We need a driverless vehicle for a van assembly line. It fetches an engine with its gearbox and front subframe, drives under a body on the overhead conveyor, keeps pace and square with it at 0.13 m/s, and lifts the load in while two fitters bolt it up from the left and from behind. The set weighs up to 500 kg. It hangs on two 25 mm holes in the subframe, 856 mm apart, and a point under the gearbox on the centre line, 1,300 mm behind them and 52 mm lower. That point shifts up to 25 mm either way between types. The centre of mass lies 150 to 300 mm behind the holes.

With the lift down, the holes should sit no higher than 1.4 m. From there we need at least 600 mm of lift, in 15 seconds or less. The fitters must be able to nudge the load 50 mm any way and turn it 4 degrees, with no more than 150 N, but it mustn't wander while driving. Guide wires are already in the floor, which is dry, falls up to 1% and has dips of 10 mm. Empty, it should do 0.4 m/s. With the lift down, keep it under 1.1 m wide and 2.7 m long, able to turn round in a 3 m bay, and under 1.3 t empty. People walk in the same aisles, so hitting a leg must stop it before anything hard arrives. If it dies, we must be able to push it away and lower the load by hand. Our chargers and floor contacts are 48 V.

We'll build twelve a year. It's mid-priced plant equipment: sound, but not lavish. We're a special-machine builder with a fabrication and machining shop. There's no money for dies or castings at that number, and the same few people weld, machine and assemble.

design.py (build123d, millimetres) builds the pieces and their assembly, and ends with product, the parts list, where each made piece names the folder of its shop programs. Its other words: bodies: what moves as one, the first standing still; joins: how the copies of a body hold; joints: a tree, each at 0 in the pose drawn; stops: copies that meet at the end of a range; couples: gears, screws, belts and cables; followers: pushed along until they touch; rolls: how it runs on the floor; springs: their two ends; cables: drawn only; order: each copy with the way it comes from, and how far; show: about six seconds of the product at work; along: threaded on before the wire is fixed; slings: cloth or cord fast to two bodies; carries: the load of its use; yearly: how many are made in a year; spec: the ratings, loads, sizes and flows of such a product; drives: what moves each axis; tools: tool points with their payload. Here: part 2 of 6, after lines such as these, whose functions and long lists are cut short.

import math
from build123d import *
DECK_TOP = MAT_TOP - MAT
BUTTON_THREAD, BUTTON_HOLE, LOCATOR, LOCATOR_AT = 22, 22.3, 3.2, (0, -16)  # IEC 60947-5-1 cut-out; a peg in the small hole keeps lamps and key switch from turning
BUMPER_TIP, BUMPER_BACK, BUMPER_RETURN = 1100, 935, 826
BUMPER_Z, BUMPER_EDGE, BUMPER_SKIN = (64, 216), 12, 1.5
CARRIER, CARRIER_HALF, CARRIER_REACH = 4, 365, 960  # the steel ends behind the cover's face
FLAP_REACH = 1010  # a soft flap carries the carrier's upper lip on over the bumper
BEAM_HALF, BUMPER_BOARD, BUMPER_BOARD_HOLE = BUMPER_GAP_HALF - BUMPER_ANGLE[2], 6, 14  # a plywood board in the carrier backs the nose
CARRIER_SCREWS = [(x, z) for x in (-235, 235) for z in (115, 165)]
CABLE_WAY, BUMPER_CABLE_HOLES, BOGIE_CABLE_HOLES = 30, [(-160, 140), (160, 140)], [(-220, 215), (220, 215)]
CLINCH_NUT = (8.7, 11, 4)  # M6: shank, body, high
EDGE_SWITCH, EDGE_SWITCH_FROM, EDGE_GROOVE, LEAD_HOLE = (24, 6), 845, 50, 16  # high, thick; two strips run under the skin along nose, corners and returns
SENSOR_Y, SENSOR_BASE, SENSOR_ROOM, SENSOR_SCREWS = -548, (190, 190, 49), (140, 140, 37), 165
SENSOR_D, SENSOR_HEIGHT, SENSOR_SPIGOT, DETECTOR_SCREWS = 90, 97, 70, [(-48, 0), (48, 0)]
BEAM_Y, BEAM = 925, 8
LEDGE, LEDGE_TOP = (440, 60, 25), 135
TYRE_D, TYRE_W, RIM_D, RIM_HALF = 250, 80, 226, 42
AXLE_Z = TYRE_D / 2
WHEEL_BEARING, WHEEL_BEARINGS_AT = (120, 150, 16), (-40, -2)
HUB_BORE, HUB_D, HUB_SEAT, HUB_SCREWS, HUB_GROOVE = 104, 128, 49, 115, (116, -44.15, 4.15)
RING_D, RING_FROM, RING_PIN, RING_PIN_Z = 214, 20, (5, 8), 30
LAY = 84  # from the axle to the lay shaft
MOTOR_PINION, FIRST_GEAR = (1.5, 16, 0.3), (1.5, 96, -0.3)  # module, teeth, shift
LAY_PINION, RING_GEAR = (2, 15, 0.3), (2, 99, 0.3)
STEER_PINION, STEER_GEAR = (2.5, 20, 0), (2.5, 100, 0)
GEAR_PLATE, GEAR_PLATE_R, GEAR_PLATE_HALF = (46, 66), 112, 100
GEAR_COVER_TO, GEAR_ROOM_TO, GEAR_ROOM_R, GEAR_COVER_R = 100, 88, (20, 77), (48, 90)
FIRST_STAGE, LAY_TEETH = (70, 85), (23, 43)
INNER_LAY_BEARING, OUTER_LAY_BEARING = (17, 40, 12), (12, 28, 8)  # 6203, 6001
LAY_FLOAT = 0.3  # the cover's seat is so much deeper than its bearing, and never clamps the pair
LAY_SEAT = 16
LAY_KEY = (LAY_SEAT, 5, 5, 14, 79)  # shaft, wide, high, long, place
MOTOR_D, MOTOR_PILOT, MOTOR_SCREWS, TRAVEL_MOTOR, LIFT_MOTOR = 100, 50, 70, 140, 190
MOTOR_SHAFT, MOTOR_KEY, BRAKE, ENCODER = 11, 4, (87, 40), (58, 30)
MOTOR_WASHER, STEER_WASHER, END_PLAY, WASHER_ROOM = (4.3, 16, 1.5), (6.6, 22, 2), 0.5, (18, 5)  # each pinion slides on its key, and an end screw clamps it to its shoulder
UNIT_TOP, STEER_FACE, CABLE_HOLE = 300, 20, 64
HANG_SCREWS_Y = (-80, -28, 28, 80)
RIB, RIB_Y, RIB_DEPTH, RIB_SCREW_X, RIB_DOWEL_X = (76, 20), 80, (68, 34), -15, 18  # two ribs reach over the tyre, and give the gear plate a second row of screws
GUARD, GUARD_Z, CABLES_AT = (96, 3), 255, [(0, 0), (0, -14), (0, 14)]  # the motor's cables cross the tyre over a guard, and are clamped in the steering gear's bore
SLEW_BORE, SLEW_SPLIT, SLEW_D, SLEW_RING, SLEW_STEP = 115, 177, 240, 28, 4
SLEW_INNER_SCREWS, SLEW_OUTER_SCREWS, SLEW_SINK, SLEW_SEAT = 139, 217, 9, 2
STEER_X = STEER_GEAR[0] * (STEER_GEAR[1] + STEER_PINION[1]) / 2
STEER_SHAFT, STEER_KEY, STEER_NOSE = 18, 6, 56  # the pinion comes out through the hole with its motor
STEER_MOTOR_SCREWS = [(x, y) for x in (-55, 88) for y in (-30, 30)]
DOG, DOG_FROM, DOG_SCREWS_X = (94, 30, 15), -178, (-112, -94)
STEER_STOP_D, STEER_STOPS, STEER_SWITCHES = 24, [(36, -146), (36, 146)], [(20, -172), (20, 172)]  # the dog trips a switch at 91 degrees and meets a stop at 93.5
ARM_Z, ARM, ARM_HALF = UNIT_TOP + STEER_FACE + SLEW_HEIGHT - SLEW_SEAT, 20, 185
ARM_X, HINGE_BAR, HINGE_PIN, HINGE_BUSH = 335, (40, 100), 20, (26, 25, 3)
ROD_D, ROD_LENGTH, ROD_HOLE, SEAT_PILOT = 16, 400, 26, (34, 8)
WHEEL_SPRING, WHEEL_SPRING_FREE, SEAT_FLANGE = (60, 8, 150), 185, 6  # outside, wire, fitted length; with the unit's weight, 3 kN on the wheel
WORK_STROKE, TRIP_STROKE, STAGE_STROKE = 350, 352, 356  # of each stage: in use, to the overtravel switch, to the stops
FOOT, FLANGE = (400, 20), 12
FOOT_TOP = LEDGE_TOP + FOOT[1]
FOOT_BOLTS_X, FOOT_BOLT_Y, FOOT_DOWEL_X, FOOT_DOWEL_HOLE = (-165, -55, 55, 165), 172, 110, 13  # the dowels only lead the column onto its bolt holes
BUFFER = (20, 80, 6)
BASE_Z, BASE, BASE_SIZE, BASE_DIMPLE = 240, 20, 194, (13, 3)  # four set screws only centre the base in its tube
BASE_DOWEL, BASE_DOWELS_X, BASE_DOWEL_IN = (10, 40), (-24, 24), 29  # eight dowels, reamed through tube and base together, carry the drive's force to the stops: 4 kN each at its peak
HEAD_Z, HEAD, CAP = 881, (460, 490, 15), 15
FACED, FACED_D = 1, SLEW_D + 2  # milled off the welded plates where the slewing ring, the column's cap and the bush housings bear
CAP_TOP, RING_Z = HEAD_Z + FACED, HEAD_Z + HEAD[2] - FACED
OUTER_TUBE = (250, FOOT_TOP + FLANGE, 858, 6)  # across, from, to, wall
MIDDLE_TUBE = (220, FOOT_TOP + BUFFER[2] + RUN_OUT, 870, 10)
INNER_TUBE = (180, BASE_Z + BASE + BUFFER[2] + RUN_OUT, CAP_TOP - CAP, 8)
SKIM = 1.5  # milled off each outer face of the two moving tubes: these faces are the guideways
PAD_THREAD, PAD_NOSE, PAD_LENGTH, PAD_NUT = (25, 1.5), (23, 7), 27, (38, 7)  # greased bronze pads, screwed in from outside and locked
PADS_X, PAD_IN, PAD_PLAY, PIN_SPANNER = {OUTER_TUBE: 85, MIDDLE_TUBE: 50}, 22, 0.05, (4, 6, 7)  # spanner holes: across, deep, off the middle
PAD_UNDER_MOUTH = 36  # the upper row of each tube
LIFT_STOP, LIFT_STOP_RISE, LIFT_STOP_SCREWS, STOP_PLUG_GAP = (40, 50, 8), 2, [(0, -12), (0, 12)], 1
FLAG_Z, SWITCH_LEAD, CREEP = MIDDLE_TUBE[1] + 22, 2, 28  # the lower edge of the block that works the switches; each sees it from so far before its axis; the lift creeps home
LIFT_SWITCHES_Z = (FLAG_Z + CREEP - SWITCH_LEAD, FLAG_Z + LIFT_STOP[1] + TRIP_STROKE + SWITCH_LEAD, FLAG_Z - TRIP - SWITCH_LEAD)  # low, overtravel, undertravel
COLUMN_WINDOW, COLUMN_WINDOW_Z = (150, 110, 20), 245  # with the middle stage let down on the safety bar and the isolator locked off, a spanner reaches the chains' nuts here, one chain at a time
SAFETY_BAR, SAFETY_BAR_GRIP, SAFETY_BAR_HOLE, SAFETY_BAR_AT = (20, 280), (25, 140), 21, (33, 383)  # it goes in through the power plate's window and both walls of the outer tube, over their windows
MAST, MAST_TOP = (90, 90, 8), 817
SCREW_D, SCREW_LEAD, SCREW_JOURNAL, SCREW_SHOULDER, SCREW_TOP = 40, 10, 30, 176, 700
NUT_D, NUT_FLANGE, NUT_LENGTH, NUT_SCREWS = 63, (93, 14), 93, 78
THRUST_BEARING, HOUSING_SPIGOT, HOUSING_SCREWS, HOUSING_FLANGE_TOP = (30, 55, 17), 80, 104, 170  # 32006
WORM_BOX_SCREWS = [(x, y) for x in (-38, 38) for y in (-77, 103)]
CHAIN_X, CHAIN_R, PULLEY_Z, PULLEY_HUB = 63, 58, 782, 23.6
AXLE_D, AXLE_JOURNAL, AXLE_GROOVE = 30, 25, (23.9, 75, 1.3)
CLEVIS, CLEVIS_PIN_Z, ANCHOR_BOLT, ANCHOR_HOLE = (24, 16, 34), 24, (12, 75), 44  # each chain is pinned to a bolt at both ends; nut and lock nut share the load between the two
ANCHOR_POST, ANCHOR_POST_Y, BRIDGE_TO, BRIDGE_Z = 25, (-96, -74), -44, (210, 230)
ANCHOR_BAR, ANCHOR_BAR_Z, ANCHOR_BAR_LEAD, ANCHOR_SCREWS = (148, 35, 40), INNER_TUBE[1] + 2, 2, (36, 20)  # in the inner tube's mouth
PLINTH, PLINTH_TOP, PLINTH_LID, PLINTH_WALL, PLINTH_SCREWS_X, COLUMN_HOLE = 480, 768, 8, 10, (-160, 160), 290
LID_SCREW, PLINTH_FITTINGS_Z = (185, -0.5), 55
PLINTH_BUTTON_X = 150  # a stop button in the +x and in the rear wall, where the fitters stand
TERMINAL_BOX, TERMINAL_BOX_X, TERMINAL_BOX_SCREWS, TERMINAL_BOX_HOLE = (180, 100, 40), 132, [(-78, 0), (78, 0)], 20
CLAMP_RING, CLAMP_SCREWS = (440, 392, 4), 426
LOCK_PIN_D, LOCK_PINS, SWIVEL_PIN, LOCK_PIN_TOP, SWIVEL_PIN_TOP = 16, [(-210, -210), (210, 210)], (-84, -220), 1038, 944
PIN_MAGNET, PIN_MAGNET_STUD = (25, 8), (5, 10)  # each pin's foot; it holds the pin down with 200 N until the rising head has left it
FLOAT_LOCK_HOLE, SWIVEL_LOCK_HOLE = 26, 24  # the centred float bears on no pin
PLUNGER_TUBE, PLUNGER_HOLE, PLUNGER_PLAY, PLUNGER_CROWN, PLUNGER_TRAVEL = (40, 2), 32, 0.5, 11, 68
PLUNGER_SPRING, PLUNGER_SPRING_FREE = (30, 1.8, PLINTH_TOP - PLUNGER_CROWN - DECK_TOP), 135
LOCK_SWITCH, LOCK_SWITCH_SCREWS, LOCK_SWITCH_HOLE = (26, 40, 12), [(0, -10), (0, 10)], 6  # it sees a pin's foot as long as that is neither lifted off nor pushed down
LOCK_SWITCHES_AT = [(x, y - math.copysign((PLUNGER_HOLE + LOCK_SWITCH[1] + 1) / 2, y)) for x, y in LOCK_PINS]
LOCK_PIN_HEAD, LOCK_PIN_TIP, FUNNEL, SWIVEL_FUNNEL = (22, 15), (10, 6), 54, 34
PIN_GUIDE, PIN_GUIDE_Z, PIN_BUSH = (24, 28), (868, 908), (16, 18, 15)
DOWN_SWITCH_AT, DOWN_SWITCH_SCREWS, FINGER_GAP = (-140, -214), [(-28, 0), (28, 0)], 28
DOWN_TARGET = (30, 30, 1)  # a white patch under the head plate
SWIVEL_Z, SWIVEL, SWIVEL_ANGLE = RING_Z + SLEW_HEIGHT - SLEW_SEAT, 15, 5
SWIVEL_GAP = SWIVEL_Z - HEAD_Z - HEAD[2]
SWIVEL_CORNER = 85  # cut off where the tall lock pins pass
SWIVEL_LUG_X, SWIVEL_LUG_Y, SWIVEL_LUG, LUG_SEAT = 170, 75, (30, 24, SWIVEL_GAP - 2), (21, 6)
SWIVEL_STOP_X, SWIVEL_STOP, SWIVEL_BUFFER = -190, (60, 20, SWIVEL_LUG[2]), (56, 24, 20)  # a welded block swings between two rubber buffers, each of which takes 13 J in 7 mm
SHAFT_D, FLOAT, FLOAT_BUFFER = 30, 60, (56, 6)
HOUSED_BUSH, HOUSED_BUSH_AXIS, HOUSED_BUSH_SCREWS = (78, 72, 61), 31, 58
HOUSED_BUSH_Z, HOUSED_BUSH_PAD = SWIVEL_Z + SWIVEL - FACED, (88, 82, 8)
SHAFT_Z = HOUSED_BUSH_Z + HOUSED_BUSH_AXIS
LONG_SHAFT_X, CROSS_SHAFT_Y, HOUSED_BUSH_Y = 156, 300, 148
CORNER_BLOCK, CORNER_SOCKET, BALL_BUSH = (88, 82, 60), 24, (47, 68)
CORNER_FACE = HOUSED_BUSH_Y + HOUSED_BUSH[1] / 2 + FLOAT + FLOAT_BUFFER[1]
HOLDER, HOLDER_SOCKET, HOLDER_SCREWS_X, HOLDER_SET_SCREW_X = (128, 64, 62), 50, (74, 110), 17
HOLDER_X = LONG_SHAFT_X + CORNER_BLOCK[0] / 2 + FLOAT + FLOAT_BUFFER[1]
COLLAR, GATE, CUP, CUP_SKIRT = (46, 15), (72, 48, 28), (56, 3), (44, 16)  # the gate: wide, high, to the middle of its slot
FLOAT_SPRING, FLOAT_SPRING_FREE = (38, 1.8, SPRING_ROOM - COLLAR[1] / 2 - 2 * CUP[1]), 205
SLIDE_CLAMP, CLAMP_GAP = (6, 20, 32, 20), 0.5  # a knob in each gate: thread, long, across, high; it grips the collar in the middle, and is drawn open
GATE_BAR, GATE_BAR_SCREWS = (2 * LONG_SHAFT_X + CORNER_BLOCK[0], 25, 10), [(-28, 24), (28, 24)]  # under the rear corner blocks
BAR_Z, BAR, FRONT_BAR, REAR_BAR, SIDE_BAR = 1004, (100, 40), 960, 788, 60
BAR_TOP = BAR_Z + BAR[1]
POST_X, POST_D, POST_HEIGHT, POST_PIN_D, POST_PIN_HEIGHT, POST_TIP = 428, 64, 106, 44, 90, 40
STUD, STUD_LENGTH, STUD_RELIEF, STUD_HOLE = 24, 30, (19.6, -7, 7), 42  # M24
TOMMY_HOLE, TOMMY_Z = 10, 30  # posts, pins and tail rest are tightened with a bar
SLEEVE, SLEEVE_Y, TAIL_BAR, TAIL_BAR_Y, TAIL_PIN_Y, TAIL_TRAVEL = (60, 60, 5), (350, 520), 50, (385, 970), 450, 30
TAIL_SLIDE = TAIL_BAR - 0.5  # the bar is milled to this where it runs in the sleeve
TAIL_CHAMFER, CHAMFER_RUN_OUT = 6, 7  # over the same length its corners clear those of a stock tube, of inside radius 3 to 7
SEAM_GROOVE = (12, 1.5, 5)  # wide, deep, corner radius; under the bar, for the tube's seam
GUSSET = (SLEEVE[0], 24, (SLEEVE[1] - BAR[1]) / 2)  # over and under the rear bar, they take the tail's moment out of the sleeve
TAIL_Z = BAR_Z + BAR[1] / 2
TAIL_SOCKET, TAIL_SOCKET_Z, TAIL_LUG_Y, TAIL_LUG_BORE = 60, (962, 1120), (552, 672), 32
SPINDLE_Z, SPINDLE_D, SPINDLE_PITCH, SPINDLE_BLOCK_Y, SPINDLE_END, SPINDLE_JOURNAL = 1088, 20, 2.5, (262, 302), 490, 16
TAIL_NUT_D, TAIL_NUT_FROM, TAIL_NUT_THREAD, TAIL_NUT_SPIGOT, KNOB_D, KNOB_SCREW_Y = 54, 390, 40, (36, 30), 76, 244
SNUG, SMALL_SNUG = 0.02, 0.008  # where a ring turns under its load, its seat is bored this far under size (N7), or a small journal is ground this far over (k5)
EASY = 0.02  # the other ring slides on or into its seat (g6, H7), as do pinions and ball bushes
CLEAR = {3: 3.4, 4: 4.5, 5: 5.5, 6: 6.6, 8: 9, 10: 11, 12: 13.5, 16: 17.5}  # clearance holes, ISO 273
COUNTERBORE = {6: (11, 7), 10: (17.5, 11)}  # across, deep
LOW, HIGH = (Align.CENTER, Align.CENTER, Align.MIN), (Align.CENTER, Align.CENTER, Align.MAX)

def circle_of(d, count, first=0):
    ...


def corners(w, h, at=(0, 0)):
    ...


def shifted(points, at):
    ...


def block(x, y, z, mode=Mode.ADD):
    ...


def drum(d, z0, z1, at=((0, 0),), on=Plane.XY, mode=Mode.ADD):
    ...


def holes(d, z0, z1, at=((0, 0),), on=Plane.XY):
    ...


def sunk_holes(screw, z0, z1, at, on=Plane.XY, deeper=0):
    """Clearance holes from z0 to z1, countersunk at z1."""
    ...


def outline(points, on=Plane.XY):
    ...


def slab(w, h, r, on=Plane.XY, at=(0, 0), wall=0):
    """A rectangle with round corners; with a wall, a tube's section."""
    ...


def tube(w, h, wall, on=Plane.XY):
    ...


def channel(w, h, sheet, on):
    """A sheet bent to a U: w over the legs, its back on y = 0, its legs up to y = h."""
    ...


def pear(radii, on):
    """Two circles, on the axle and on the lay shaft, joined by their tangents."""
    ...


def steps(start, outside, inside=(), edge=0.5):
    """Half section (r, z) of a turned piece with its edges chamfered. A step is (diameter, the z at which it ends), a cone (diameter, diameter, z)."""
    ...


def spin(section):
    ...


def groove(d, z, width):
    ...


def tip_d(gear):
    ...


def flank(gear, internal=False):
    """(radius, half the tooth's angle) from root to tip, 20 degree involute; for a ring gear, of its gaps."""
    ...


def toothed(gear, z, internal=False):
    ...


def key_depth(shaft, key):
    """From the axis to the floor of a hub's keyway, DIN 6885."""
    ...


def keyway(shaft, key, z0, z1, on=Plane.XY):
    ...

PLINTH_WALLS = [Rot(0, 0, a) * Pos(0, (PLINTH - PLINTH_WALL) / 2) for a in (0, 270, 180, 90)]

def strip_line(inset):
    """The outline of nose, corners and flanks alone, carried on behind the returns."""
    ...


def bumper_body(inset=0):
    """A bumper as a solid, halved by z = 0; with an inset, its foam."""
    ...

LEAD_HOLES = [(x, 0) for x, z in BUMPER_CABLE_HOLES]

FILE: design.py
def make_bumper_foam():
    with BuildPart() as foam:
        add(bumper_body(BUMPER_SKIN))
        extrude(strip_line(0) - strip_line(BUMPER_SKIN + EDGE_SWITCH[1]), EDGE_GROOVE / 2, both=True, mode=Mode.SUBTRACT)
        holes(LEAD_HOLE, -BUMPER_TIP, -BUMPER_BACK, LEAD_HOLES, Plane.XZ)
    return foam.part


BUMPER_SEAM = BUMPER_EDGE + BUMPER_SKIN - (BUMPER_Z[1] - BUMPER_Z[0]) / 2  # round the lower edge


def make_bumper_skin(keep):
    with BuildPart() as skin:
        add(bumper_body())
        add(bumper_body(BUMPER_SKIN), mode=Mode.SUBTRACT)
        holes(LEAD_HOLE, -BUMPER_BACK - 10, -BUMPER_BACK + 10, LEAD_HOLES, Plane.XZ)
        split(bisect_by=Plane.XY.offset(BUMPER_SEAM), keep=keep)
    return skin.part


CARRIER_WIDE = BUMPER_Z[1] - BUMPER_Z[0] + 2 * CARRIER


def make_bumper_carrier():
    """Its back lies on z = 0, y is the height over the floor."""
    with BuildPart() as carrier:
        extrude(channel(CARRIER_WIDE, CARRIER_REACH - BEAM_Y, CARRIER, Plane.YZ.shift_origin((0, sum(BUMPER_Z) / 2, 0))), CARRIER_HALF, both=True)
        holes(CLINCH_NUT[0], 0, CARRIER, CARRIER_SCREWS)
        holes(CABLE_WAY, 0, CARRIER, BUMPER_CABLE_HOLES)
    return carrier.part


def make_bumper_board():
    with BuildPart() as board:
        block((-CARRIER_HALF, CARRIER_HALF), (BUMPER_Z[0] + CARRIER + 1, BUMPER_Z[1] - CARRIER - 1), (0, BUMPER_BOARD))
        holes(BUMPER_BOARD_HOLE, 0, BUMPER_BOARD, CARRIER_SCREWS)
        holes(CABLE_WAY, 0, BUMPER_BOARD, BUMPER_CABLE_HOLES)
    return board.part


def make_bumper_flap():
    with BuildPart() as flap:
        block((-CARRIER_HALF, CARRIER_HALF), (CARRIER_REACH, FLAP_REACH), (0, CARRIER))
    return flap.part


SENSOR_OUTLINES = slab(SENSOR_BASE[0], SENSOR_BASE[1], 4), slab(SENSOR_ROOM[0], SENSOR_ROOM[1], 12)


def make_sensor_base():
    with BuildPart() as base:
        extrude(SENSOR_OUTLINES[0], SENSOR_BASE[2])
        extrude(SENSOR_OUTLINES[1], SENSOR_ROOM[2], mode=Mode.SUBTRACT)
        holes(SENSOR_SPIGOT, 0, SENSOR_BASE[2])
        holes(5, 0, 16, corners(SENSOR_SCREWS, SENSOR_SCREWS))
        holes(4, SENSOR_ROOM[2], SENSOR_ROOM[2] + 9, DETECTOR_SCREWS)
    return base.part


LENS, LENS_Z, GLASS = (50, 10), 50, (66, 4)
SENSOR_BARREL = steps(-10, [(SENSOR_SPIGOT + 0.09, 0), (SENSOR_D, 72), (SENSOR_D - 6, SENSOR_HEIGHT)],
                      [(LENS[0] - 6, LENS_Z), (LENS[0] + 0.2, SENSOR_HEIGHT - 7), (GLASS[0] + 1, SENSOR_HEIGHT)], 1)


# ---------------------------------------------------------------- drive unit
SHOULDER = WHEEL_BEARINGS_AT[0] + WHEEL_BEARING[2]
WHEEL_RIM = steps(-RIM_HALF, [(RIM_D - 0.1, TYRE_W / 2), (RIM_D + 8, RIM_HALF)],
                  [(WHEEL_BEARING[1] - SNUG, SHOULDER), (WHEEL_BEARING[1] - 8, WHEEL_BEARINGS_AT[1]), (WHEEL_BEARING[1] - SNUG, RING_FROM), (RING_D, RIM_HALF)])
HUB = steps(-50, [(WHEEL_BEARING[0] - EASY, WHEEL_BEARINGS_AT[1] + WHEEL_BEARING[2]), (HUB_D, HUB_SEAT)], [(HUB_BORE, HUB_SEAT)], 1)
WHEEL_SPACER = steps(SHOULDER, [(HUB_D, WHEEL_BEARINGS_AT[1])], [(WHEEL_BEARING[0] + 0.2, WHEEL_BEARINGS_AT[1])])
RING_BLANK = steps(RING_FROM, [(RING_D + 0.09, RIM_HALF)], [(2 * flank(RING_GEAR, True)[0][0], RIM_HALF)])
LAY_SHAFT = steps(LAY_TEETH[0], [(tip_d(LAY_PINION), LAY_TEETH[1]), (22, GEAR_PLATE[1] - INNER_LAY_BEARING[2]), (INNER_LAY_BEARING[0] + SMALL_SNUG, FIRST_STAGE[0]),
                                 (LAY_SEAT + 0.04, GEAR_ROOM_TO), (OUTER_LAY_BEARING[0] + SMALL_SNUG, GEAR_ROOM_TO + OUTER_LAY_BEARING[2])], edge=0.3)
FIRST_GEAR_BLANK = steps(FIRST_STAGE[0], [(tip_d(FIRST_GEAR), FIRST_STAGE[1])], [(LAY_SEAT, FIRST_STAGE[1])], 0.3)
MOTOR_PINION_BLANK = steps(FIRST_STAGE[0] - 1, [(tip_d(MOTOR_PINION), FIRST_STAGE[1] + 1)], [(MOTOR_SHAFT, FIRST_STAGE[1] + 1)], 0.3)
STEER_PINION_BLANK = steps(0, [(tip_d(STEER_PINION), STEER_FACE + 2)], [(STEER_SHAFT, STEER_FACE + 2)], 0.3)
STEER_GEAR_BLANK = steps(0, [(tip_d(STEER_GEAR), STEER_FACE), (SLEW_BORE - 0.05, STEER_FACE + 3)], [(CABLE_HOLE, STEER_FACE + 3)])
HANG_SCREWS = [(sum(GEAR_PLATE) / 2, y) for y in HANG_SCREWS_Y]
RIB_SCREWS, RIB_DOWELS = [[(x, y) for y in (-RIB_Y, RIB_Y)] for x in (RIB_SCREW_X, RIB_DOWEL_X)]
COVER_WALL_R = (GEAR_ROOM_R[1] + GEAR_COVER_R[1]) / 2
GEAR_COVER_SCREWS = shifted(circle_of(2 * COVER_WALL_R, 6)[:4], (0, LAY)) + [(-27, -28), (27, -28)]
GEAR_COVER_DOWELS = shifted(circle_of(2 * COVER_WALL_R, 3, 90)[1:], (0, LAY))


def make_hub():
    with BuildPart() as hub:
        spin(HUB)
        groove(*HUB_GROOVE)
        holes(6, HUB_SEAT - 20, HUB_SEAT, circle_of(HUB_SCREWS, 6))
    return hub.part


RING_PINS = [Plane(Rot(0, 0, a) * Pos(0, 0, RING_PIN_Z) * Plane.YZ.location) for a in (60, 180, 300)]  # each behind a tooth; the tyre covers them
RING_PIN_FROM = RING_D / 2 - 2.5


def make_wheel_rim():
    with BuildPart() as rim:
        spin(WHEEL_RIM)
        for place in RING_PINS:
            holes(RING_PIN[0], RING_PIN_FROM, RIM_D, on=place)
    return rim.part


def make_ring_gear():
    with BuildPart() as ring:
        spin(RING_BLANK)
        for place in RING_PINS:
            holes(RING_PIN[0] + 0.1, RING_PIN_FROM, RIM_D, on=place)
        extrude(toothed(RING_GEAR, RING_FROM, True), RIM_HALF - RING_FROM, mode=Mode.SUBTRACT)
    return ring.part


def gaps(gear, z0, z1):
    """What the hob takes out of a blank."""
    with BuildPart() as ring:
        drum(tip_d(gear) + 4, z0, z1)
        extrude(toothed(gear, z0), z1 - z0, mode=Mode.SUBTRACT)
    return ring.part


def make_keyed_gear(blank, gear, shaft, key):
    z0, z1 = min(z for r, z in blank), max(z for r, z in blank)
    with BuildPart() as wheel:
        spin(blank)
        add(gaps(gear, z0, z1), mode=Mode.SUBTRACT)
        keyway(shaft, key, z0, z1)
    return wheel.part


def key_seat(shaft, wide, high, length, z):
    with BuildSketch(Plane.YZ.offset(key_depth(shaft, wide) - 0.3 - high)) as seat:
        with Locations((0, z)):
            SlotOverall(length, wide, rotation=90)
    return seat.sketch


def make_lay_shaft():
    with BuildPart() as shaft:
        spin(LAY_SHAFT)
        add(gaps(LAY_PINION, *LAY_TEETH), mode=Mode.SUBTRACT)
        extrude(key_seat(*LAY_KEY), 10, mode=Mode.SUBTRACT)
    return shaft.part


def make_key(sizes):
    with BuildPart() as key:
        extrude(key_seat(*sizes), sizes[2])
    return key.part


def make_gear_plate():
    back, face = GEAR_PLATE
    top = UNIT_TOP - AXLE_Z
    with BuildPart() as plate:
        with BuildSketch(Plane.XY.offset(back)):
            Circle(GEAR_PLATE_R)
            Rectangle(2 * GEAR_PLATE_HALF, top, align=(Align.CENTER, Align.MIN))
            fillet(vertices().filter_by(lambda v: 1 < v.Y < top - 1), 40)
        extrude(amount=face - back)
        holes(HUB_D + 0.05, back, HUB_SEAT)
        holes(MOTOR_PILOT, back, face)
        holes(INNER_LAY_BEARING[1] - 6, back, face, [(0, LAY)])
        holes(INNER_LAY_BEARING[1] + EASY, face - INNER_LAY_BEARING[2], face, [(0, LAY)])
        for spots in (circle_of(HUB_SCREWS, 6), circle_of(MOTOR_SCREWS, 4)):
            holes(CLEAR[6], back, face, spots)
            holes(COUNTERBORE[6][0], face - COUNTERBORE[6][1], face, spots)
        holes(6, back, face, GEAR_COVER_SCREWS + GEAR_COVER_DOWELS)
        holes(10, -top, 28 - top, [(y, x) for x, y in HANG_SCREWS], Plane.XZ)
    return plate.part


def make_rib():
    """Its upper edge lies on y = 0, x runs along the axle."""
    root, tip = GEAR_PLATE[0], GEAR_PLATE[0] - RIB[0]
    with BuildPart() as rib:
        extrude(outline([(root, 0), (tip, 0), (tip, -RIB_DEPTH[1]), (root, -RIB_DEPTH[0])]), RIB[1] / 2, both=True)
        holes(10, 0, 28, [(RIB_SCREW_X, 0)], Plane.XZ)
        holes(8, 0, 20, [(RIB_DOWEL_X, 0)], Plane.XZ)
    return rib.part


def make_cable_guard():
    half = RIB_Y - RIB[1] / 2
    with BuildPart() as guard:
        block((GEAR_PLATE[0] - GUARD[0], GEAR_PLATE[0]), (-half, half), (0, GUARD[1]))
        fillet(guard.edges().filter_by(Axis.Z).group_by(Axis.X)[0], 20)
    return guard.part


def make_gear_cover():
    face = GEAR_PLATE[1]
    with BuildPart() as cover:
        extrude(pear(GEAR_COVER_R, Plane.XY.offset(face)), GEAR_COVER_TO - face)
        extrude(pear(GEAR_ROOM_R, Plane.XY.offset(face)), GEAR_ROOM_TO - face, mode=Mode.SUBTRACT)
        holes(OUTER_LAY_BEARING[1] + EASY, face, GEAR_ROOM_TO + OUTER_LAY_BEARING[2] + LAY_FLOAT, [(0, LAY)])
        holes(OUTER_LAY_BEARING[1] - 6, face, GEAR_ROOM_TO + OUTER_LAY_BEARING[2] + LAY_FLOAT + 1, [(0, LAY)])
        holes(WASHER_ROOM[0], face, GEAR_ROOM_TO + WASHER_ROOM[1])
        holes(CLEAR[6], face, GEAR_COVER_TO, GEAR_COVER_SCREWS)
        holes(6.05, face, GEAR_COVER_TO, GEAR_COVER_DOWELS)
    return cover.part


def make_steering_gear():
    with BuildPart() as gear:
        spin(STEER_GEAR_BLANK)
        add(gaps(STEER_GEAR, 0, STEER_FACE), mode=Mode.SUBTRACT)
        holes(8, 0, STEER_FACE, circle_of(SLEW_INNER_SCREWS, 8) + [(x, 0) for x in DOG_SCREWS_X])
        holes(8.05, 0, STEER_FACE + 3, RIB_DOWELS)
        holes(CLEAR[10], 0, STEER_FACE, HANG_SCREWS + RIB_SCREWS)
        holes(COUNTERBORE[10][0], STEER_FACE - COUNTERBORE[10][1], STEER_FACE + 3, HANG_SCREWS + RIB_SCREWS)
    return gear.part


def make_dog():
    with BuildPart() as dog:
        block((DOG_FROM, DOG_FROM + DOG[0]), (-DOG[1] / 2, DOG[1] / 2), (-DOG[2], 0))
        holes(CLEAR[8], -DOG[2], 0, [(x, 0) for x in DOG_SCREWS_X])
    return dog.part


STEER_STOP_LENGTH, STEER_STOP_HOLE = ARM_Z - UNIT_TOP + DOG[2], 32
STEER_STOP = steps(-STEER_STOP_LENGTH, [(STEER_STOP_D, 0)], [(0, -STEER_STOP_HOLE), (12, 0)], 1)


# ---------------------------------------------------------------- suspension
def make_arm():
    half = [(HINGE_BAR[0] / 2 - ARM_X, HINGE_BAR[1] / 2 - 5), (-240, HINGE_BAR[1] / 2 - 5), (-20, ARM_HALF), (60, ARM_HALF), (260, 48), (ARM_X + 32, 36)]
    with BuildPart() as arm:
        with BuildSketch():
            Polygon(*[(x, -y) for x, y in half], *half[::-1], align=None)
            fillet(vertices().filter_by(lambda v: v.X > half[0][0] + 1), 20)
        extrude(amount=ARM)
        holes(SLEW_SPLIT + 3, 0, ARM)
        holes(SLEW_D + 0.05, 0, SLEW_SEAT)
        sunk_holes(8, 0, ARM, circle_of(SLEW_OUTER_SCREWS, 8))
        holes(STEER_NOSE, 0, ARM, [(STEER_X, 0)])
        holes(8, 0, ARM, shifted(STEER_MOTOR_SCREWS, (STEER_X, 0)))
        holes(CLEAR[12], 0, ARM, STEER_STOPS)
        holes(12, 0, ARM, STEER_SWITCHES)
        holes(SEAT_PILOT[0], 0, ARM, [(ARM_X, 0)])
    return arm.part


def make_hinge_bar():
    with BuildPart() as bar:
        Box(HINGE_BAR[0], HINGE_BAR[0], HINGE_BAR[1])
        holes(HINGE_BUSH[0], -HINGE_BAR[1] / 2, HINGE_BAR[1] / 2)
    return bar.part


HINGE_LUG_Y = HINGE_BAR[1] / 2 + HINGE_BUSH[2] + 0.3
BUSH = steps(-HINGE_BUSH[1], [(HINGE_BUSH[0] + 0.05, 0), (36, HINGE_BUSH[2])], [(HINGE_PIN + 0.05, HINGE_BUSH[2])])
PIN = steps(-70, [(HINGE_PIN - 0.04, 70)], edge=1)
SEAT_SPIGOT = 53
SPRING_SEAT = steps(-SEAT_PILOT[1], [(SEAT_PILOT[0] - 0.3, 0), (WHEEL_SPRING[0] + 4, SEAT_FLANGE), (38, SEAT_FLANGE + SEAT_SPIGOT)], [(ROD_HOLE, SEAT_FLANGE + SEAT_SPIGOT)], 1)
UPPER_SEAT = steps(0, [(WHEEL_SPRING[0] + 4, SEAT_FLANGE), (38, SEAT_FLANGE + SEAT_SPIGOT + 14)], [(ROD_D + 1, SEAT_FLANGE + SEAT_SPIGOT + 14)], 1)


def make_spring(outside, wire, length):
    with BuildPart() as spring:
        drum(outside, 0, length)
        holes(outside - 2 * wire, 0, length)
    return spring.part


# ---------------------------------------------------------------- lift column
WALLS = [Plane.XZ.rotated((0, 0, a)) for a in (0, 90, 180, 270)]  # looking out to -y, +x, +y, -x
FOOT_BOLTS = [(x, y) for x in FOOT_BOLTS_X for y in (-FOOT_BOLT_Y, FOOT_BOLT_Y)]
FOOT_DOWELS = [(FOOT_DOWEL_X, FOOT_BOLT_Y), (-FOOT_DOWEL_X, -FOOT_BOLT_Y)]
HOUSING_BOLTS = circle_of(HOUSING_SCREWS, 4, 45)  # driven from under the foot, and sunk clear of the worm box
NUT_BOLTS = [circle_of(NUT_SCREWS, 8)[k] for k in (0, 1, 3, 4, 5, 7)]
FIXED_ANCHORS, MOVING_ANCHORS = [[(x, y) for x in (-CHAIN_X, CHAIN_X)] for y in (-CHAIN_R, CHAIN_R)]
ANCHOR_BAR_SCREWS = corners(*ANCHOR_SCREWS, (0, ANCHOR_BAR_Z + ANCHOR_BAR[2] / 2))
BASE_DOWELS = [(x, BASE_Z + BASE / 2) for x in BASE_DOWELS_X]
GUIDED = {OUTER_TUBE: MIDDLE_TUBE, MIDDLE_TUBE: INNER_TUBE}  # a tube, and the one that slides in it
STOP_WALLS = {OUTER_TUBE: [], MIDDLE_TUBE: WALLS[1:], INNER_TUBE: WALLS[1::2]}  # the block on the rear wall works the switches


def outer_face(member):
    return member[0] / 2 - SKIM * (member != OUTER_TUBE)


def inner_face(member):
    return member[0] / 2 - member[3]


def pad_spots(member):
    """Two rows on each wall: at the tube's mouth, and as low as the raised tube inside it reaches."""
    return [(x, z) for z in (GUIDED[member][1] + STAGE_STROKE + PAD_IN, member[2] - PAD_UNDER_MOUTH) for x in (-PADS_X[member], PADS_X[member])]


def stop_spot(member, wall=WALLS[1]):
    return 0, (FLAG_Z if wall is WALLS[2] else member[1] + LIFT_STOP_RISE) + LIFT_STOP[1] / 2


def plug_spot(member):
    """Where the stop block of the tube inside ends its stroke."""
    return 0, stop_spot(GUIDED[member])[1] + LIFT_STOP[1] / 2 + STAGE_STROKE + PAD_NOSE[0] / 2


def make_lift_stop():
    with BuildPart() as stop:
        Box(*LIFT_STOP, align=LOW)
        sunk_holes(8, 0, LIFT_STOP[2], LIFT_STOP_SCREWS)
    return stop.part


def make_foot():
    with BuildPart() as foot:
        extrude(slab(FOOT[0], FOOT[0], 15), FOOT[1])
        holes(HOUSING_SPIGOT, 0, FOOT[1])
        sunk_holes(8, FOOT[1], 0, HOUSING_BOLTS)
        holes(8, 0, FOOT[1], WORM_BOX_SCREWS)
        holes(CLEAR[16], 0, FOOT[1], FOOT_BOLTS)
        holes(FOOT_DOWEL_HOLE, 0, FOOT[1], FOOT_DOWELS)
        holes(12, 0, FOOT[1], FIXED_ANCHORS)
    return foot.part


def make_column_flange():
    with BuildPart() as flange:
        extrude(slab(FOOT[0], FOOT[0], 15), FLANGE)
        extrude(slab(2 * inner_face(OUTER_TUBE) + 1, 2 * inner_face(OUTER_TUBE) + 1, OUTER_TUBE[3]), FLANGE, mode=Mode.SUBTRACT)
        holes(CLEAR[16], 0, FLANGE, FOOT_BOLTS)
        holes(FOOT_DOWEL_HOLE, 0, FLANGE, FOOT_DOWELS)
    return flange.part


def make_member(member):
    """One of the three tubes; its seam lies in the front wall."""
    across, foot, top, wall = member
    through = (inner_face(member), outer_face(member))
    with BuildPart() as column:
        extrude(tube(across, across, wall, Plane.XY.offset(foot)), top - foot)
        if member != OUTER_TUBE:
            block((-through[1], through[1]), (-through[1], through[1]), (foot, top), Mode.INTERSECT)
        for side in STOP_WALLS[member]:
            holes(8, *through, shifted(LIFT_STOP_SCREWS, stop_spot(member, side)), side)
        for side in WALLS if member in GUIDED else []:
            holes(PAD_THREAD[0], *through, pad_spots(member) + [plug_spot(member)] * (side in WALLS[1::2]), side)
            if member == MIDDLE_TUBE:
                holes(12, *through, [(0, BASE_Z + BASE / 2)], side)
                holes(BASE_DOWEL[0] + 0.05, *through, BASE_DOWELS, side)
        if member == OUTER_TUBE:
            holes(12, *through, [(0, z) for z in LIFT_SWITCHES_Z], WALLS[2])
            extrude(slab(*COLUMN_WINDOW, Plane.YZ, (0, COLUMN_WINDOW_Z)), across, both=True, mode=Mode.SUBTRACT)
            holes(SAFETY_BAR_HOLE, -across, across, [SAFETY_BAR_AT], Plane.YZ)
        if member == INNER_TUBE:
            sunk_holes(8, *through, ANCHOR_BAR_SCREWS, WALLS[2])
    return column.part


SAFETY_BAR_SECTION = steps(0, [(SAFETY_BAR[0] - 6, SAFETY_BAR[0], 8), SAFETY_BAR, (SAFETY_BAR_GRIP[0], SAFETY_BAR[1] + SAFETY_BAR_GRIP[1])], edge=1)
PAD = steps(0, [PAD_NOSE, (PAD_THREAD[0], PAD_LENGTH)], edge=1)


def make_pad():
    """A guide pad in bronze, a stop plug in steel; its face lies on z = 0."""
    with BuildPart() as pad:
        spin(PAD)
        holes(PIN_SPANNER[0], PAD_LENGTH - PIN_SPANNER[1], PAD_LENGTH, circle_of(2 * PIN_SPANNER[2], 2))
    return pad.part


def make_buffer():
    with BuildPart() as buffer:
        extrude(slab(BUFFER[0], BUFFER[1], 3), BUFFER[2])
    return buffer.part


LOWER_THRUST_TOP = LEDGE_TOP + THRUST_BEARING[2]
HOUSING = steps(LEDGE_TOP, [(HOUSING_SPIGOT - 0.05, FOOT_TOP), (124, HOUSING_FLANGE_TOP), (70, SCREW_SHOULDER + 10)],
                [(THRUST_BEARING[1] - SNUG, LOWER_THRUST_TOP), (48, SCREW_SHOULDER - THRUST_BEARING[2]), (THRUST_BEARING[1] - SNUG, SCREW_SHOULDER + 10)])


def make_housing():
    with BuildPart() as housing:
        spin(HOUSING)
        holes(8, FOOT_TOP, HOUSING_FLANGE_TOP, HOUSING_BOLTS)
    return housing.part

def make_stage_base():
    with BuildPart() as base:
        extrude(slab(BASE_SIZE, BASE_SIZE, 8), BASE)
        holes(NUT_D, 0, BASE)
        holes(8, 0, BASE, NUT_BOLTS)
        holes(ANCHOR_HOLE, 0, BASE, FIXED_ANCHORS + MOVING_ANCHORS)
        for wall in WALLS:
            holes(BASE_DIMPLE[0], BASE_SIZE / 2 - BASE_DIMPLE[1], BASE_SIZE / 2, [(0, BASE / 2)], wall)
            holes(BASE_DOWEL[0] - SNUG, BASE_SIZE / 2 - BASE_DOWEL_IN - 4, BASE_SIZE / 2, shifted(BASE_DOWELS, (0, -BASE_Z)), wall)
    return base.part


def make_mast():
    with BuildPart() as mast:
        extrude(tube(*MAST, Plane.XY.offset(BASE_Z + BASE)), MAST_TOP - BASE_Z - BASE)
        holes(AXLE_D + 0.2, -MAST[0], MAST[0], [(0, PULLEY_Z)], Plane.YZ)
    return mast.part


AXLE_SHOULDER, AXLE_END = CHAIN_X - PULLEY_HUB / 2 - 0.2, AXLE_GROOVE[1] + 4.5
PULLEY_AXLE = steps(-AXLE_END, [(AXLE_JOURNAL - 0.04, -AXLE_SHOULDER), (AXLE_D, AXLE_SHOULDER), (AXLE_JOURNAL - 0.04, AXLE_END)])
AXLE_GROOVES = [AXLE_GROOVE, (AXLE_GROOVE[0], -AXLE_GROOVE[1] - AXLE_GROOVE[2], AXLE_GROOVE[2])]


def make_pulley_axle():
    with BuildPart() as axle:
        spin(PULLEY_AXLE)
        for sizes in AXLE_GROOVES:
            groove(*sizes)
    return axle.part


def make_anchor_post():
    """A short gallows on the foot; x runs along the vehicle, y up."""
    (back, front), (under, top) = ANCHOR_POST_Y, BRIDGE_Z
    with BuildPart() as post:
        with BuildSketch():
            Polygon((back, FOOT_TOP), (front, FOOT_TOP), (front, under), (BRIDGE_TO, under), (BRIDGE_TO, top), (back, top), align=None)
            fillet(vertices().filter_by(lambda v: (v.X, v.Y) == (front, under)), 4)
        extrude(amount=ANCHOR_POST / 2, both=True)
        holes(CLEAR[12], -top, -under, [(-CHAIN_R, 0)], Plane.XZ)
    return post.part


def make_anchor_bar():
    back, top = inner_face(INNER_TUBE), ANCHOR_BAR_Z + ANCHOR_BAR[2]
    with BuildPart() as bar:
        block((-ANCHOR_BAR[0] / 2, ANCHOR_BAR[0] / 2), (back - ANCHOR_BAR[1], back), (ANCHOR_BAR_Z, top))
        chamfer(bar.edges().group_by(Axis.Z)[-1], ANCHOR_BAR_LEAD)
        holes(CLEAR[12], ANCHOR_BAR_Z, top, MOVING_ANCHORS)
        holes(8, back - 25, back, ANCHOR_BAR_SCREWS, WALLS[2])
    return bar.part


CAP_SPIGOT, CAP_HOLE = RING_Z - CAP_TOP + 3, 80  # chains and screw are oiled through the plugged hole


def make_column_cap():
    with BuildPart() as cap:
        extrude(slab(2 * outer_face(INNER_TUBE), 2 * outer_face(INNER_TUBE), 2 * INNER_TUBE[3] - SKIM), -CAP)
        drum(SLEW_BORE - 0.05, 0, CAP_SPIGOT)
        holes(CAP_HOLE, -CAP, CAP_SPIGOT)
        holes(8, -CAP, 0, circle_of(SLEW_INNER_SCREWS, 8))
    return cap.part


CLAMP_HOLES = circle_of(CLAMP_SCREWS, 6, 30)
PLINTH_WALL_HEIGHT = PLINTH_TOP - PLINTH_LID - DECK_TOP
LID_SCREWS = [tuple((wall * Pos(*LID_SCREW)).position)[:2] for wall in PLINTH_WALLS]
LOCK_SWITCH_HOLES = [p for at in LOCK_SWITCHES_AT for p in shifted(LOCK_SWITCH_SCREWS, at)]


def make_plinth_wall(button=False, box=False):
    """Its outer face looks to +y."""
    through = (-PLINTH_WALL / 2, PLINTH_WALL / 2)
    with BuildPart() as wall:
        block((-PLINTH / 2, PLINTH / 2 - PLINTH_WALL), through, (0, PLINTH_WALL_HEIGHT))
        holes(5, 0, 16, [(x, 0) for x in PLINTH_SCREWS_X])
        holes(4, PLINTH_WALL_HEIGHT - 12, PLINTH_WALL_HEIGHT, [LID_SCREW])
        if button:
            holes(BUTTON_HOLE, *through, [(PLINTH_BUTTON_X, PLINTH_FITTINGS_Z)], Plane.XZ)
        if box:
            holes(TERMINAL_BOX_HOLE, *through, [(TERMINAL_BOX_X, PLINTH_FITTINGS_Z)], Plane.XZ)
            holes(5, *through, shifted(TERMINAL_BOX_SCREWS, (TERMINAL_BOX_X, PLINTH_FITTINGS_Z)), Plane.XZ)
    return wall.part


def make_plinth_lid():
    with BuildPart() as lid:
        Box(PLINTH, PLINTH, PLINTH_LID, align=LOW)
        extrude(slab(COLUMN_HOLE, COLUMN_HOLE, 40), PLINTH_LID, mode=Mode.SUBTRACT)
        holes(CLEAR[4], 0, PLINTH_LID, CLAMP_HOLES + LID_SCREWS)
        holes(5, 0, PLINTH_LID, shifted(DOWN_SWITCH_SCREWS, DOWN_SWITCH_AT))
        holes(12.5, 0, PLINTH_LID, [DOWN_SWITCH_AT])
        holes(PLUNGER_HOLE, 0, PLINTH_LID, LOCK_PINS)
        holes(LOCK_SWITCH_HOLE, 0, PLINTH_LID, LOCK_SWITCHES_AT)
        holes(4, 0, PLINTH_LID, LOCK_SWITCH_HOLES)
    return lid.part


def make_clamp_ring():
    with BuildPart() as ring:
        drum(CLAMP_RING[0], 0, CLAMP_RING[2])
        holes(CLAMP_RING[1], 0, CLAMP_RING[2])
        split(bisect_by=Plane.XZ.offset(-1), keep=Keep.BOTTOM)
        holes(4, 0, CLAMP_RING[2], CLAMP_HOLES[:3])
    return ring.part


PLUNGER = steps(PLUNGER_TRAVEL, [(PLUNGER_TUBE[0] - 2 * PLUNGER_TUBE[1] - PLUNGER_PLAY, PLINTH_WALL_HEIGHT), (PLUNGER_HOLE - PLUNGER_PLAY, PLINTH_TOP - DECK_TOP)],
                [(PLUNGER_SPRING[0] + 1, PLUNGER_SPRING[2]), (0, PLINTH_TOP - DECK_TOP)])  # the deck lies on z = 0
PIN_FOOT_Z = PLINTH_TOP + PIN_MAGNET[1]
LOCK_PIN_THREAD, LOCK_PIN_HOLE = 32, (5, 44)  # the nut keeps the pin in its guide; the cross hole holds the pin against the spanner
PIN_SPOTS = LOCK_PINS + [SWIVEL_PIN]
PIN_BOSS = steps(PIN_GUIDE_Z[0], [(PIN_GUIDE[0], HEAD_Z + HEAD[2]), (PIN_GUIDE[1], PIN_GUIDE_Z[1])], [(PIN_BUSH[1], PIN_GUIDE_Z[1])])


def lock_pin(top):
    length = top - PIN_FOOT_Z
    return steps(0, [(LOCK_PIN_D - 0.03, length - LOCK_PIN_HEAD[1]), (LOCK_PIN_HEAD[0], length - LOCK_PIN_TIP[1]), (LOCK_PIN_HEAD[0], LOCK_PIN_TIP[0], length)], edge=1)


def make_lock_pin(top):
    with BuildPart() as pin:
        spin(lock_pin(top))
        holes(LOCK_PIN_HOLE[0], -LOCK_PIN_D, LOCK_PIN_D, [(0, LOCK_PIN_HOLE[1])], Plane.XZ)
        holes(PIN_MAGNET_STUD[0], 0, PIN_MAGNET_STUD[1] + 5)
    return pin.part


def funnels(across, d, thick, at):
    """Holes for the lock pins' heads, opened at 45 degrees toward the underside, which lies on z = 0."""
    holes(d, 0, thick, at)
    with Locations(*at):
        Cone(across / 2, LOCK_PIN_HEAD[0] / 2, (across - LOCK_PIN_HEAD[0]) / 2, align=LOW, mode=Mode.SUBTRACT)


def make_plunger_tube():
    return make_ring(PLUNGER_TUBE[0] - 2 * PLUNGER_TUBE[1], PLUNGER_TUBE[0], PLINTH_WALL_HEIGHT)


def make_down_target():
    with BuildPart() as target:
        Box(*DOWN_TARGET, align=HIGH)
    return target.part


# ---------------------------------------------------------------- floating fixture
HOUSED_BUSHES = corners(2 * LONG_SHAFT_X, 2 * HOUSED_BUSH_Y)
HOUSED_BUSH_HOLES = [p for at in HOUSED_BUSHES for p in corners(HOUSED_BUSH_SCREWS, HOUSED_BUSH_SCREWS, at)]
HOLDER_HOLES = [(side * (HOLDER_X + x), 0) for side in (-1, 1) for x in HOLDER_SCREWS_X]


def make_head_plate():
    with BuildPart() as plate:
        extrude(slab(HEAD[0], HEAD[1], 8), HEAD[2])
        holes(SLEW_BORE + 0.3, 0, HEAD[2])
        holes(CLEAR[8], 0, HEAD[2], circle_of(SLEW_INNER_SCREWS, 8))
        holes(CLEAR[4], 0, HEAD[2], CLAMP_HOLES)
        holes(PIN_GUIDE[0] + 0.2, 0, HEAD[2], PIN_SPOTS)
        for z in (0, HEAD[2] - FACED):
            holes(FACED_D, z, z + FACED)
    return plate.part


def make_swivel_plate():
    with BuildPart() as plate:
        with BuildSketch():
            Rectangle(HEAD[0], HEAD[1])
            chamfer(vertices().filter_by(lambda v: v.X * v.Y > 0), SWIVEL_CORNER)
            fillet(vertices(), 8)
            with Locations((20, -185), (-20, 185)):
                RectangleRounded(120, 70, 20, mode=Mode.SUBTRACT)
        extrude(amount=SWIVEL)
        holes(SLEW_SPLIT + 3, 0, SWIVEL)
        holes(SLEW_D + 0.05, 0, SLEW_SEAT)
        for at in HOUSED_BUSHES:
            extrude(slab(*HOUSED_BUSH_PAD, Plane.XY.offset(SWIVEL), at), -FACED, mode=Mode.SUBTRACT)
        sunk_holes(8, 0, SWIVEL, circle_of(SLEW_OUTER_SCREWS, 8))
        holes(CLEAR[8], 0, SWIVEL, HOUSED_BUSH_HOLES)
        funnels(SWIVEL_FUNNEL, SWIVEL_LOCK_HOLE, SWIVEL, [SWIVEL_PIN])
    return plate.part


def make_swivel_lug():
    with BuildPart() as lug:
        Box(SWIVEL_LUG[0], SWIVEL_LUG[1], SWIVEL_LUG[2], align=LOW)
        for wall in WALLS[::2]:
            holes(LUG_SEAT[0], SWIVEL_LUG[1] / 2 - LUG_SEAT[1], SWIVEL_LUG[1] / 2, [(0, SWIVEL_GAP / 2)], wall)
    return lug.part


def make_swivel_stop():
    with BuildPart() as stop:
        Box(*SWIVEL_STOP, align=LOW)
    return stop.part


def make_swivel_buffer():
    with BuildPart() as buffer:
        Box(*SWIVEL_BUFFER)
    return buffer.part


LONG_SHAFT = steps(-CORNER_FACE - CORNER_SOCKET, [(SHAFT_D - 0.02, CORNER_FACE + CORNER_SOCKET)], edge=1)
CROSS_SHAFT = steps(-HOLDER_X - HOLDER_SOCKET, [(SHAFT_D - 0.02, HOLDER_X + HOLDER_SOCKET)], edge=1)
CORNER_TOP = BAR_Z - 2 - SHAFT_Z
CORNER_BOTTOM = CORNER_TOP - CORNER_BLOCK[2]
CORNER_SCREW_Y = CORNER_FACE + CORNER_SOCKET / 2 - CROSS_SHAFT_Y
COLLAR_RING = steps(-COLLAR[1] / 2, [(COLLAR[0], COLLAR[1] / 2)], [(SHAFT_D + 0.05, COLLAR[1] / 2)])
SPRING_CUP = steps(0, [CUP, (CUP_SKIRT[0], CUP[1] + CUP_SKIRT[1])], [(SHAFT_D + 0.2, CUP[1]), (FLOAT_SPRING[0] + 1, CUP[1] + CUP_SKIRT[1])])
GATE_BAR_HOLES = [p for x in (-LONG_SHAFT_X, LONG_SHAFT_X) for p in shifted(GATE_BAR_SCREWS, (x, 0))]


BUSH_HOUSING_EDGE = 10


def make_bush_housing():
    with BuildPart() as housing:
        Box(*HOUSED_BUSH, align=LOW)
        chamfer(housing.edges().filter_by(Axis.Y).group_by(Axis.Z)[-1], BUSH_HOUSING_EDGE)
        holes(BALL_BUSH[0] + EASY, -HOUSED_BUSH[1], HOUSED_BUSH[1], [(0, HOUSED_BUSH_AXIS)], Plane.XZ)
        holes(8, 0, 20, corners(HOUSED_BUSH_SCREWS, HOUSED_BUSH_SCREWS))
        holes(5, HOUSED_BUSH_AXIS, HOUSED_BUSH[2])
    return housing.part


def make_corner_block():
    """Its origin lies where the two shafts' axes cross."""
    inner = CORNER_FACE - CROSS_SHAFT_Y
    with BuildPart() as corner:
        block((-CORNER_BLOCK[0] / 2, CORNER_BLOCK[0] / 2), (inner, inner + CORNER_BLOCK[1]), (CORNER_BOTTOM, CORNER_TOP))
        holes(BALL_BUSH[0] + EASY, -CORNER_BLOCK[0], CORNER_BLOCK[0], on=Plane.YZ)
        holes(SHAFT_D, -inner - CORNER_SOCKET, -inner, on=Plane.XZ)
        holes(8, 0, CORNER_TOP, [(0, CORNER_SCREW_Y)])
        holes(5, 0, CORNER_TOP)
        holes(6, CORNER_BOTTOM, CORNER_BOTTOM + 15, GATE_BAR_SCREWS)
    return corner.part


HOLDER_ROUND = 12


def make_holder():
    top = BAR_Z - SHAFT_Z
    with BuildPart() as holder:
        extrude(slab(HOLDER[1], HOLDER[2], HOLDER_ROUND, Plane.YZ, (0, top - HOLDER[2] / 2)), HOLDER[0])
        holes(SHAFT_D, 0, HOLDER_SOCKET, on=Plane.YZ)
        holes(10, top - 28, top, [(x, 0) for x in HOLDER_SCREWS_X])
        holes(8, -HOLDER[1], HOLDER[1], [(HOLDER_SET_SCREW_X, 0)], Plane.XZ)  # in both cheeks, so that one piece serves left and right
    return holder.part


def make_collar():
    with BuildPart() as collar:
        spin(COLLAR_RING)
        holes(6, 0, COLLAR[0], on=Plane.XZ)
    return collar.part


def make_gate():
    """It stands on y = 0; the collar passes through its slot."""
    with BuildPart() as gate:
        with BuildSketch():
            Rectangle(GATE[0], GATE[1], align=(Align.CENTER, Align.MIN))
            with Locations((0, GATE[2] + GATE[1] / 2)):
                SlotCenterToCenter(GATE[1], COLLAR[0] + 2, rotation=90, mode=Mode.SUBTRACT)
        extrude(amount=COLLAR[1] / 2, both=True)
        holes(SLIDE_CLAMP[0], 0, GATE[0] / 2, [(GATE[2], 0)], Plane.YZ)
    return gate.part


def make_slide_clamp():
    """A knob on a screw, whose brass tip lies on z = 0."""
    size, length, across_knob, high = SLIDE_CLAMP
    with BuildPart() as clamp:
        spin(steps(0, [(size, length), (across_knob, length + high)]))
    return clamp.part


def make_gate_bar():
    """Its top lies on z = 0, the rear cross shaft over y = 0."""
    with BuildPart() as bar:
        block((-GATE_BAR[0] / 2, GATE_BAR[0] / 2), (GATE[0] / 2 - GATE_BAR[1], GATE[0] / 2), (-GATE_BAR[2], 0))
        holes(CLEAR[6], -GATE_BAR[2], 0, GATE_BAR_HOLES)
    return bar.part


def make_float_buffer():
    with BuildPart() as ring:
        drum(FLOAT_BUFFER[0], 0, FLOAT_BUFFER[1])
        holes(SHAFT_D + 0.2, 0, FLOAT_BUFFER[1])
    return ring.part


def make_bar(length, posts=()):
    with BuildPart() as bar:
        Box(length, *BAR, align=LOW)
        sunk_holes(10, 0, BAR[1], HOLDER_HOLES)
        if posts:
            holes(STUD, 0, BAR[1], [(x, 0) for x in posts])
    return bar.part


def make_side_bar():
    with BuildPart() as bar:
        Box(SIDE_BAR, 2 * CROSS_SHAFT_Y - BAR[0], BAR[1], align=LOW)
        funnels(FUNNEL, FLOAT_LOCK_HOLE, BAR[1], [(0, LOCK_PINS[1][1])])
    return bar.part


POST = steps(-STUD_LENGTH, [(STUD, 0), (POST_D, POST_HEIGHT - 6), (POST_D + 4, POST_HEIGHT)], [(0, POST_HEIGHT - STUD_HOLE), (STUD, POST_HEIGHT)], 1.5)
POST_PIN = steps(-STUD_LENGTH, [(STUD, 0), (POST_PIN_D, POST_PIN_HEIGHT), (24, POST_PIN_HEIGHT + 18), (24, 10, POST_PIN_HEIGHT + POST_TIP)], edge=1.5)
TAIL_REST = steps(-STUD_LENGTH, [(STUD, 0), (40, 54), (100, 68)], edge=1.5)


def make_studded(section):
    with BuildPart() as piece:
        spin(section)
        groove(*STUD_RELIEF)
        holes(TOMMY_HOLE, -POST_D, POST_D, [(0, TOMMY_Z)], Plane.YZ)
    return piece.part


TAIL_SLOT = (2 * TAIL_TRAVEL + 10, 11)
TAIL_SIDES = [Plane.XY.rotated((0, a, 0)) for a in (0, 90, 180, 270)]  # looking out to +z, +x, -z, -x


def make_tail_sleeve():
    """Its seam lies in the middle of the lower wall."""
    with BuildPart() as sleeve:
        extrude(tube(*SLEEVE, Plane.XZ.offset(-SLEEVE_Y[0])), SLEEVE_Y[0] - SLEEVE_Y[1])
        with BuildSketch():
            with Locations((0, TAIL_PIN_Y)):
                SlotOverall(*TAIL_SLOT, rotation=90)
        extrude(amount=-SLEEVE[1], mode=Mode.SUBTRACT)
    return sleeve.part


def make_tail_gusset():
    with BuildPart() as gusset:
        Box(*GUSSET, align=LOW)
    return gusset.part


def seam_groove():
    wide, deep, r = SEAM_GROOVE
    length = TAIL_LUG_Y[0] - TAIL_BAR_Y[0] + 2 * r
    return slab(wide, length, r, TAIL_SIDES[2].offset(TAIL_SLIDE / 2 - deep), (0, (TAIL_BAR_Y[0] + TAIL_LUG_Y[0]) / 2))


def make_tail_bar():
    with BuildPart() as bar:
        extrude(slab(TAIL_BAR, TAIL_BAR, SLEEVE[2], Plane.XZ.offset(-TAIL_BAR_Y[0])), TAIL_BAR_Y[0] - TAIL_BAR_Y[1])
        for side in TAIL_SIDES:
            extrude(slab(2 * TAIL_BAR, TAIL_LUG_Y[0], 0, side.offset(TAIL_SLIDE / 2), (0, TAIL_LUG_Y[0] / 2)), 1, mode=Mode.SUBTRACT)
        for side in TAIL_SIDES[::2]:
            with BuildSketch(side.offset(TAIL_BAR / 2)):
                with GridLocations(TAIL_BAR + 2 * (CHAMFER_RUN_OUT - TAIL_CHAMFER), 0, 2, 1):
                    SlotCenterToCenter(2 * TAIL_LUG_Y[0], 2 * CHAMFER_RUN_OUT, rotation=90)
            extrude(amount=-(TAIL_CHAMFER + CHAMFER_RUN_OUT) / 2, taper=45, mode=Mode.SUBTRACT)
        extrude(seam_groove(), TAIL_BAR, mode=Mode.SUBTRACT)
        holes(10, -TAIL_BAR, TAIL_BAR, [(0, TAIL_PIN_Y)])
    return bar.part


def make_tail_socket():
    with BuildPart() as socket:
        extrude(slab(TAIL_SOCKET, TAIL_SOCKET, 4), TAIL_SOCKET_Z[0] - TAIL_SOCKET_Z[1])
        holes(STUD, -STUD_HOLE, 0)
    return socket.part


def make_tail_lug():
    with BuildPart() as lug:
        block((-TAIL_BAR / 2, TAIL_BAR / 2), TAIL_LUG_Y, (TAIL_Z + TAIL_BAR / 2 - SPINDLE_Z, 36))
        holes(TAIL_NUT_SPIGOT[0], -TAIL_LUG_Y[0] - TAIL_LUG_BORE, -TAIL_LUG_Y[0], on=Plane.XZ)
    return lug.part


def make_spindle_block():
    with BuildPart() as bearing:
        block((-30, 30), SPINDLE_BLOCK_Y, (BAR_TOP - SPINDLE_Z, 28))
        holes(SPINDLE_JOURNAL, -SPINDLE_BLOCK_Y[1], -SPINDLE_BLOCK_Y[0], on=Plane.XZ)
    return bearing.part


SPINDLE_THREAD_FROM = SPINDLE_BLOCK_Y[1] + 40
SPINDLE = steps(KNOB_SCREW_Y - 18, [(SPINDLE_JOURNAL - 0.06, SPINDLE_BLOCK_Y[1] + 0.2), (30, SPINDLE_BLOCK_Y[1] + 10), (SPINDLE_D, SPINDLE_END)], edge=1)
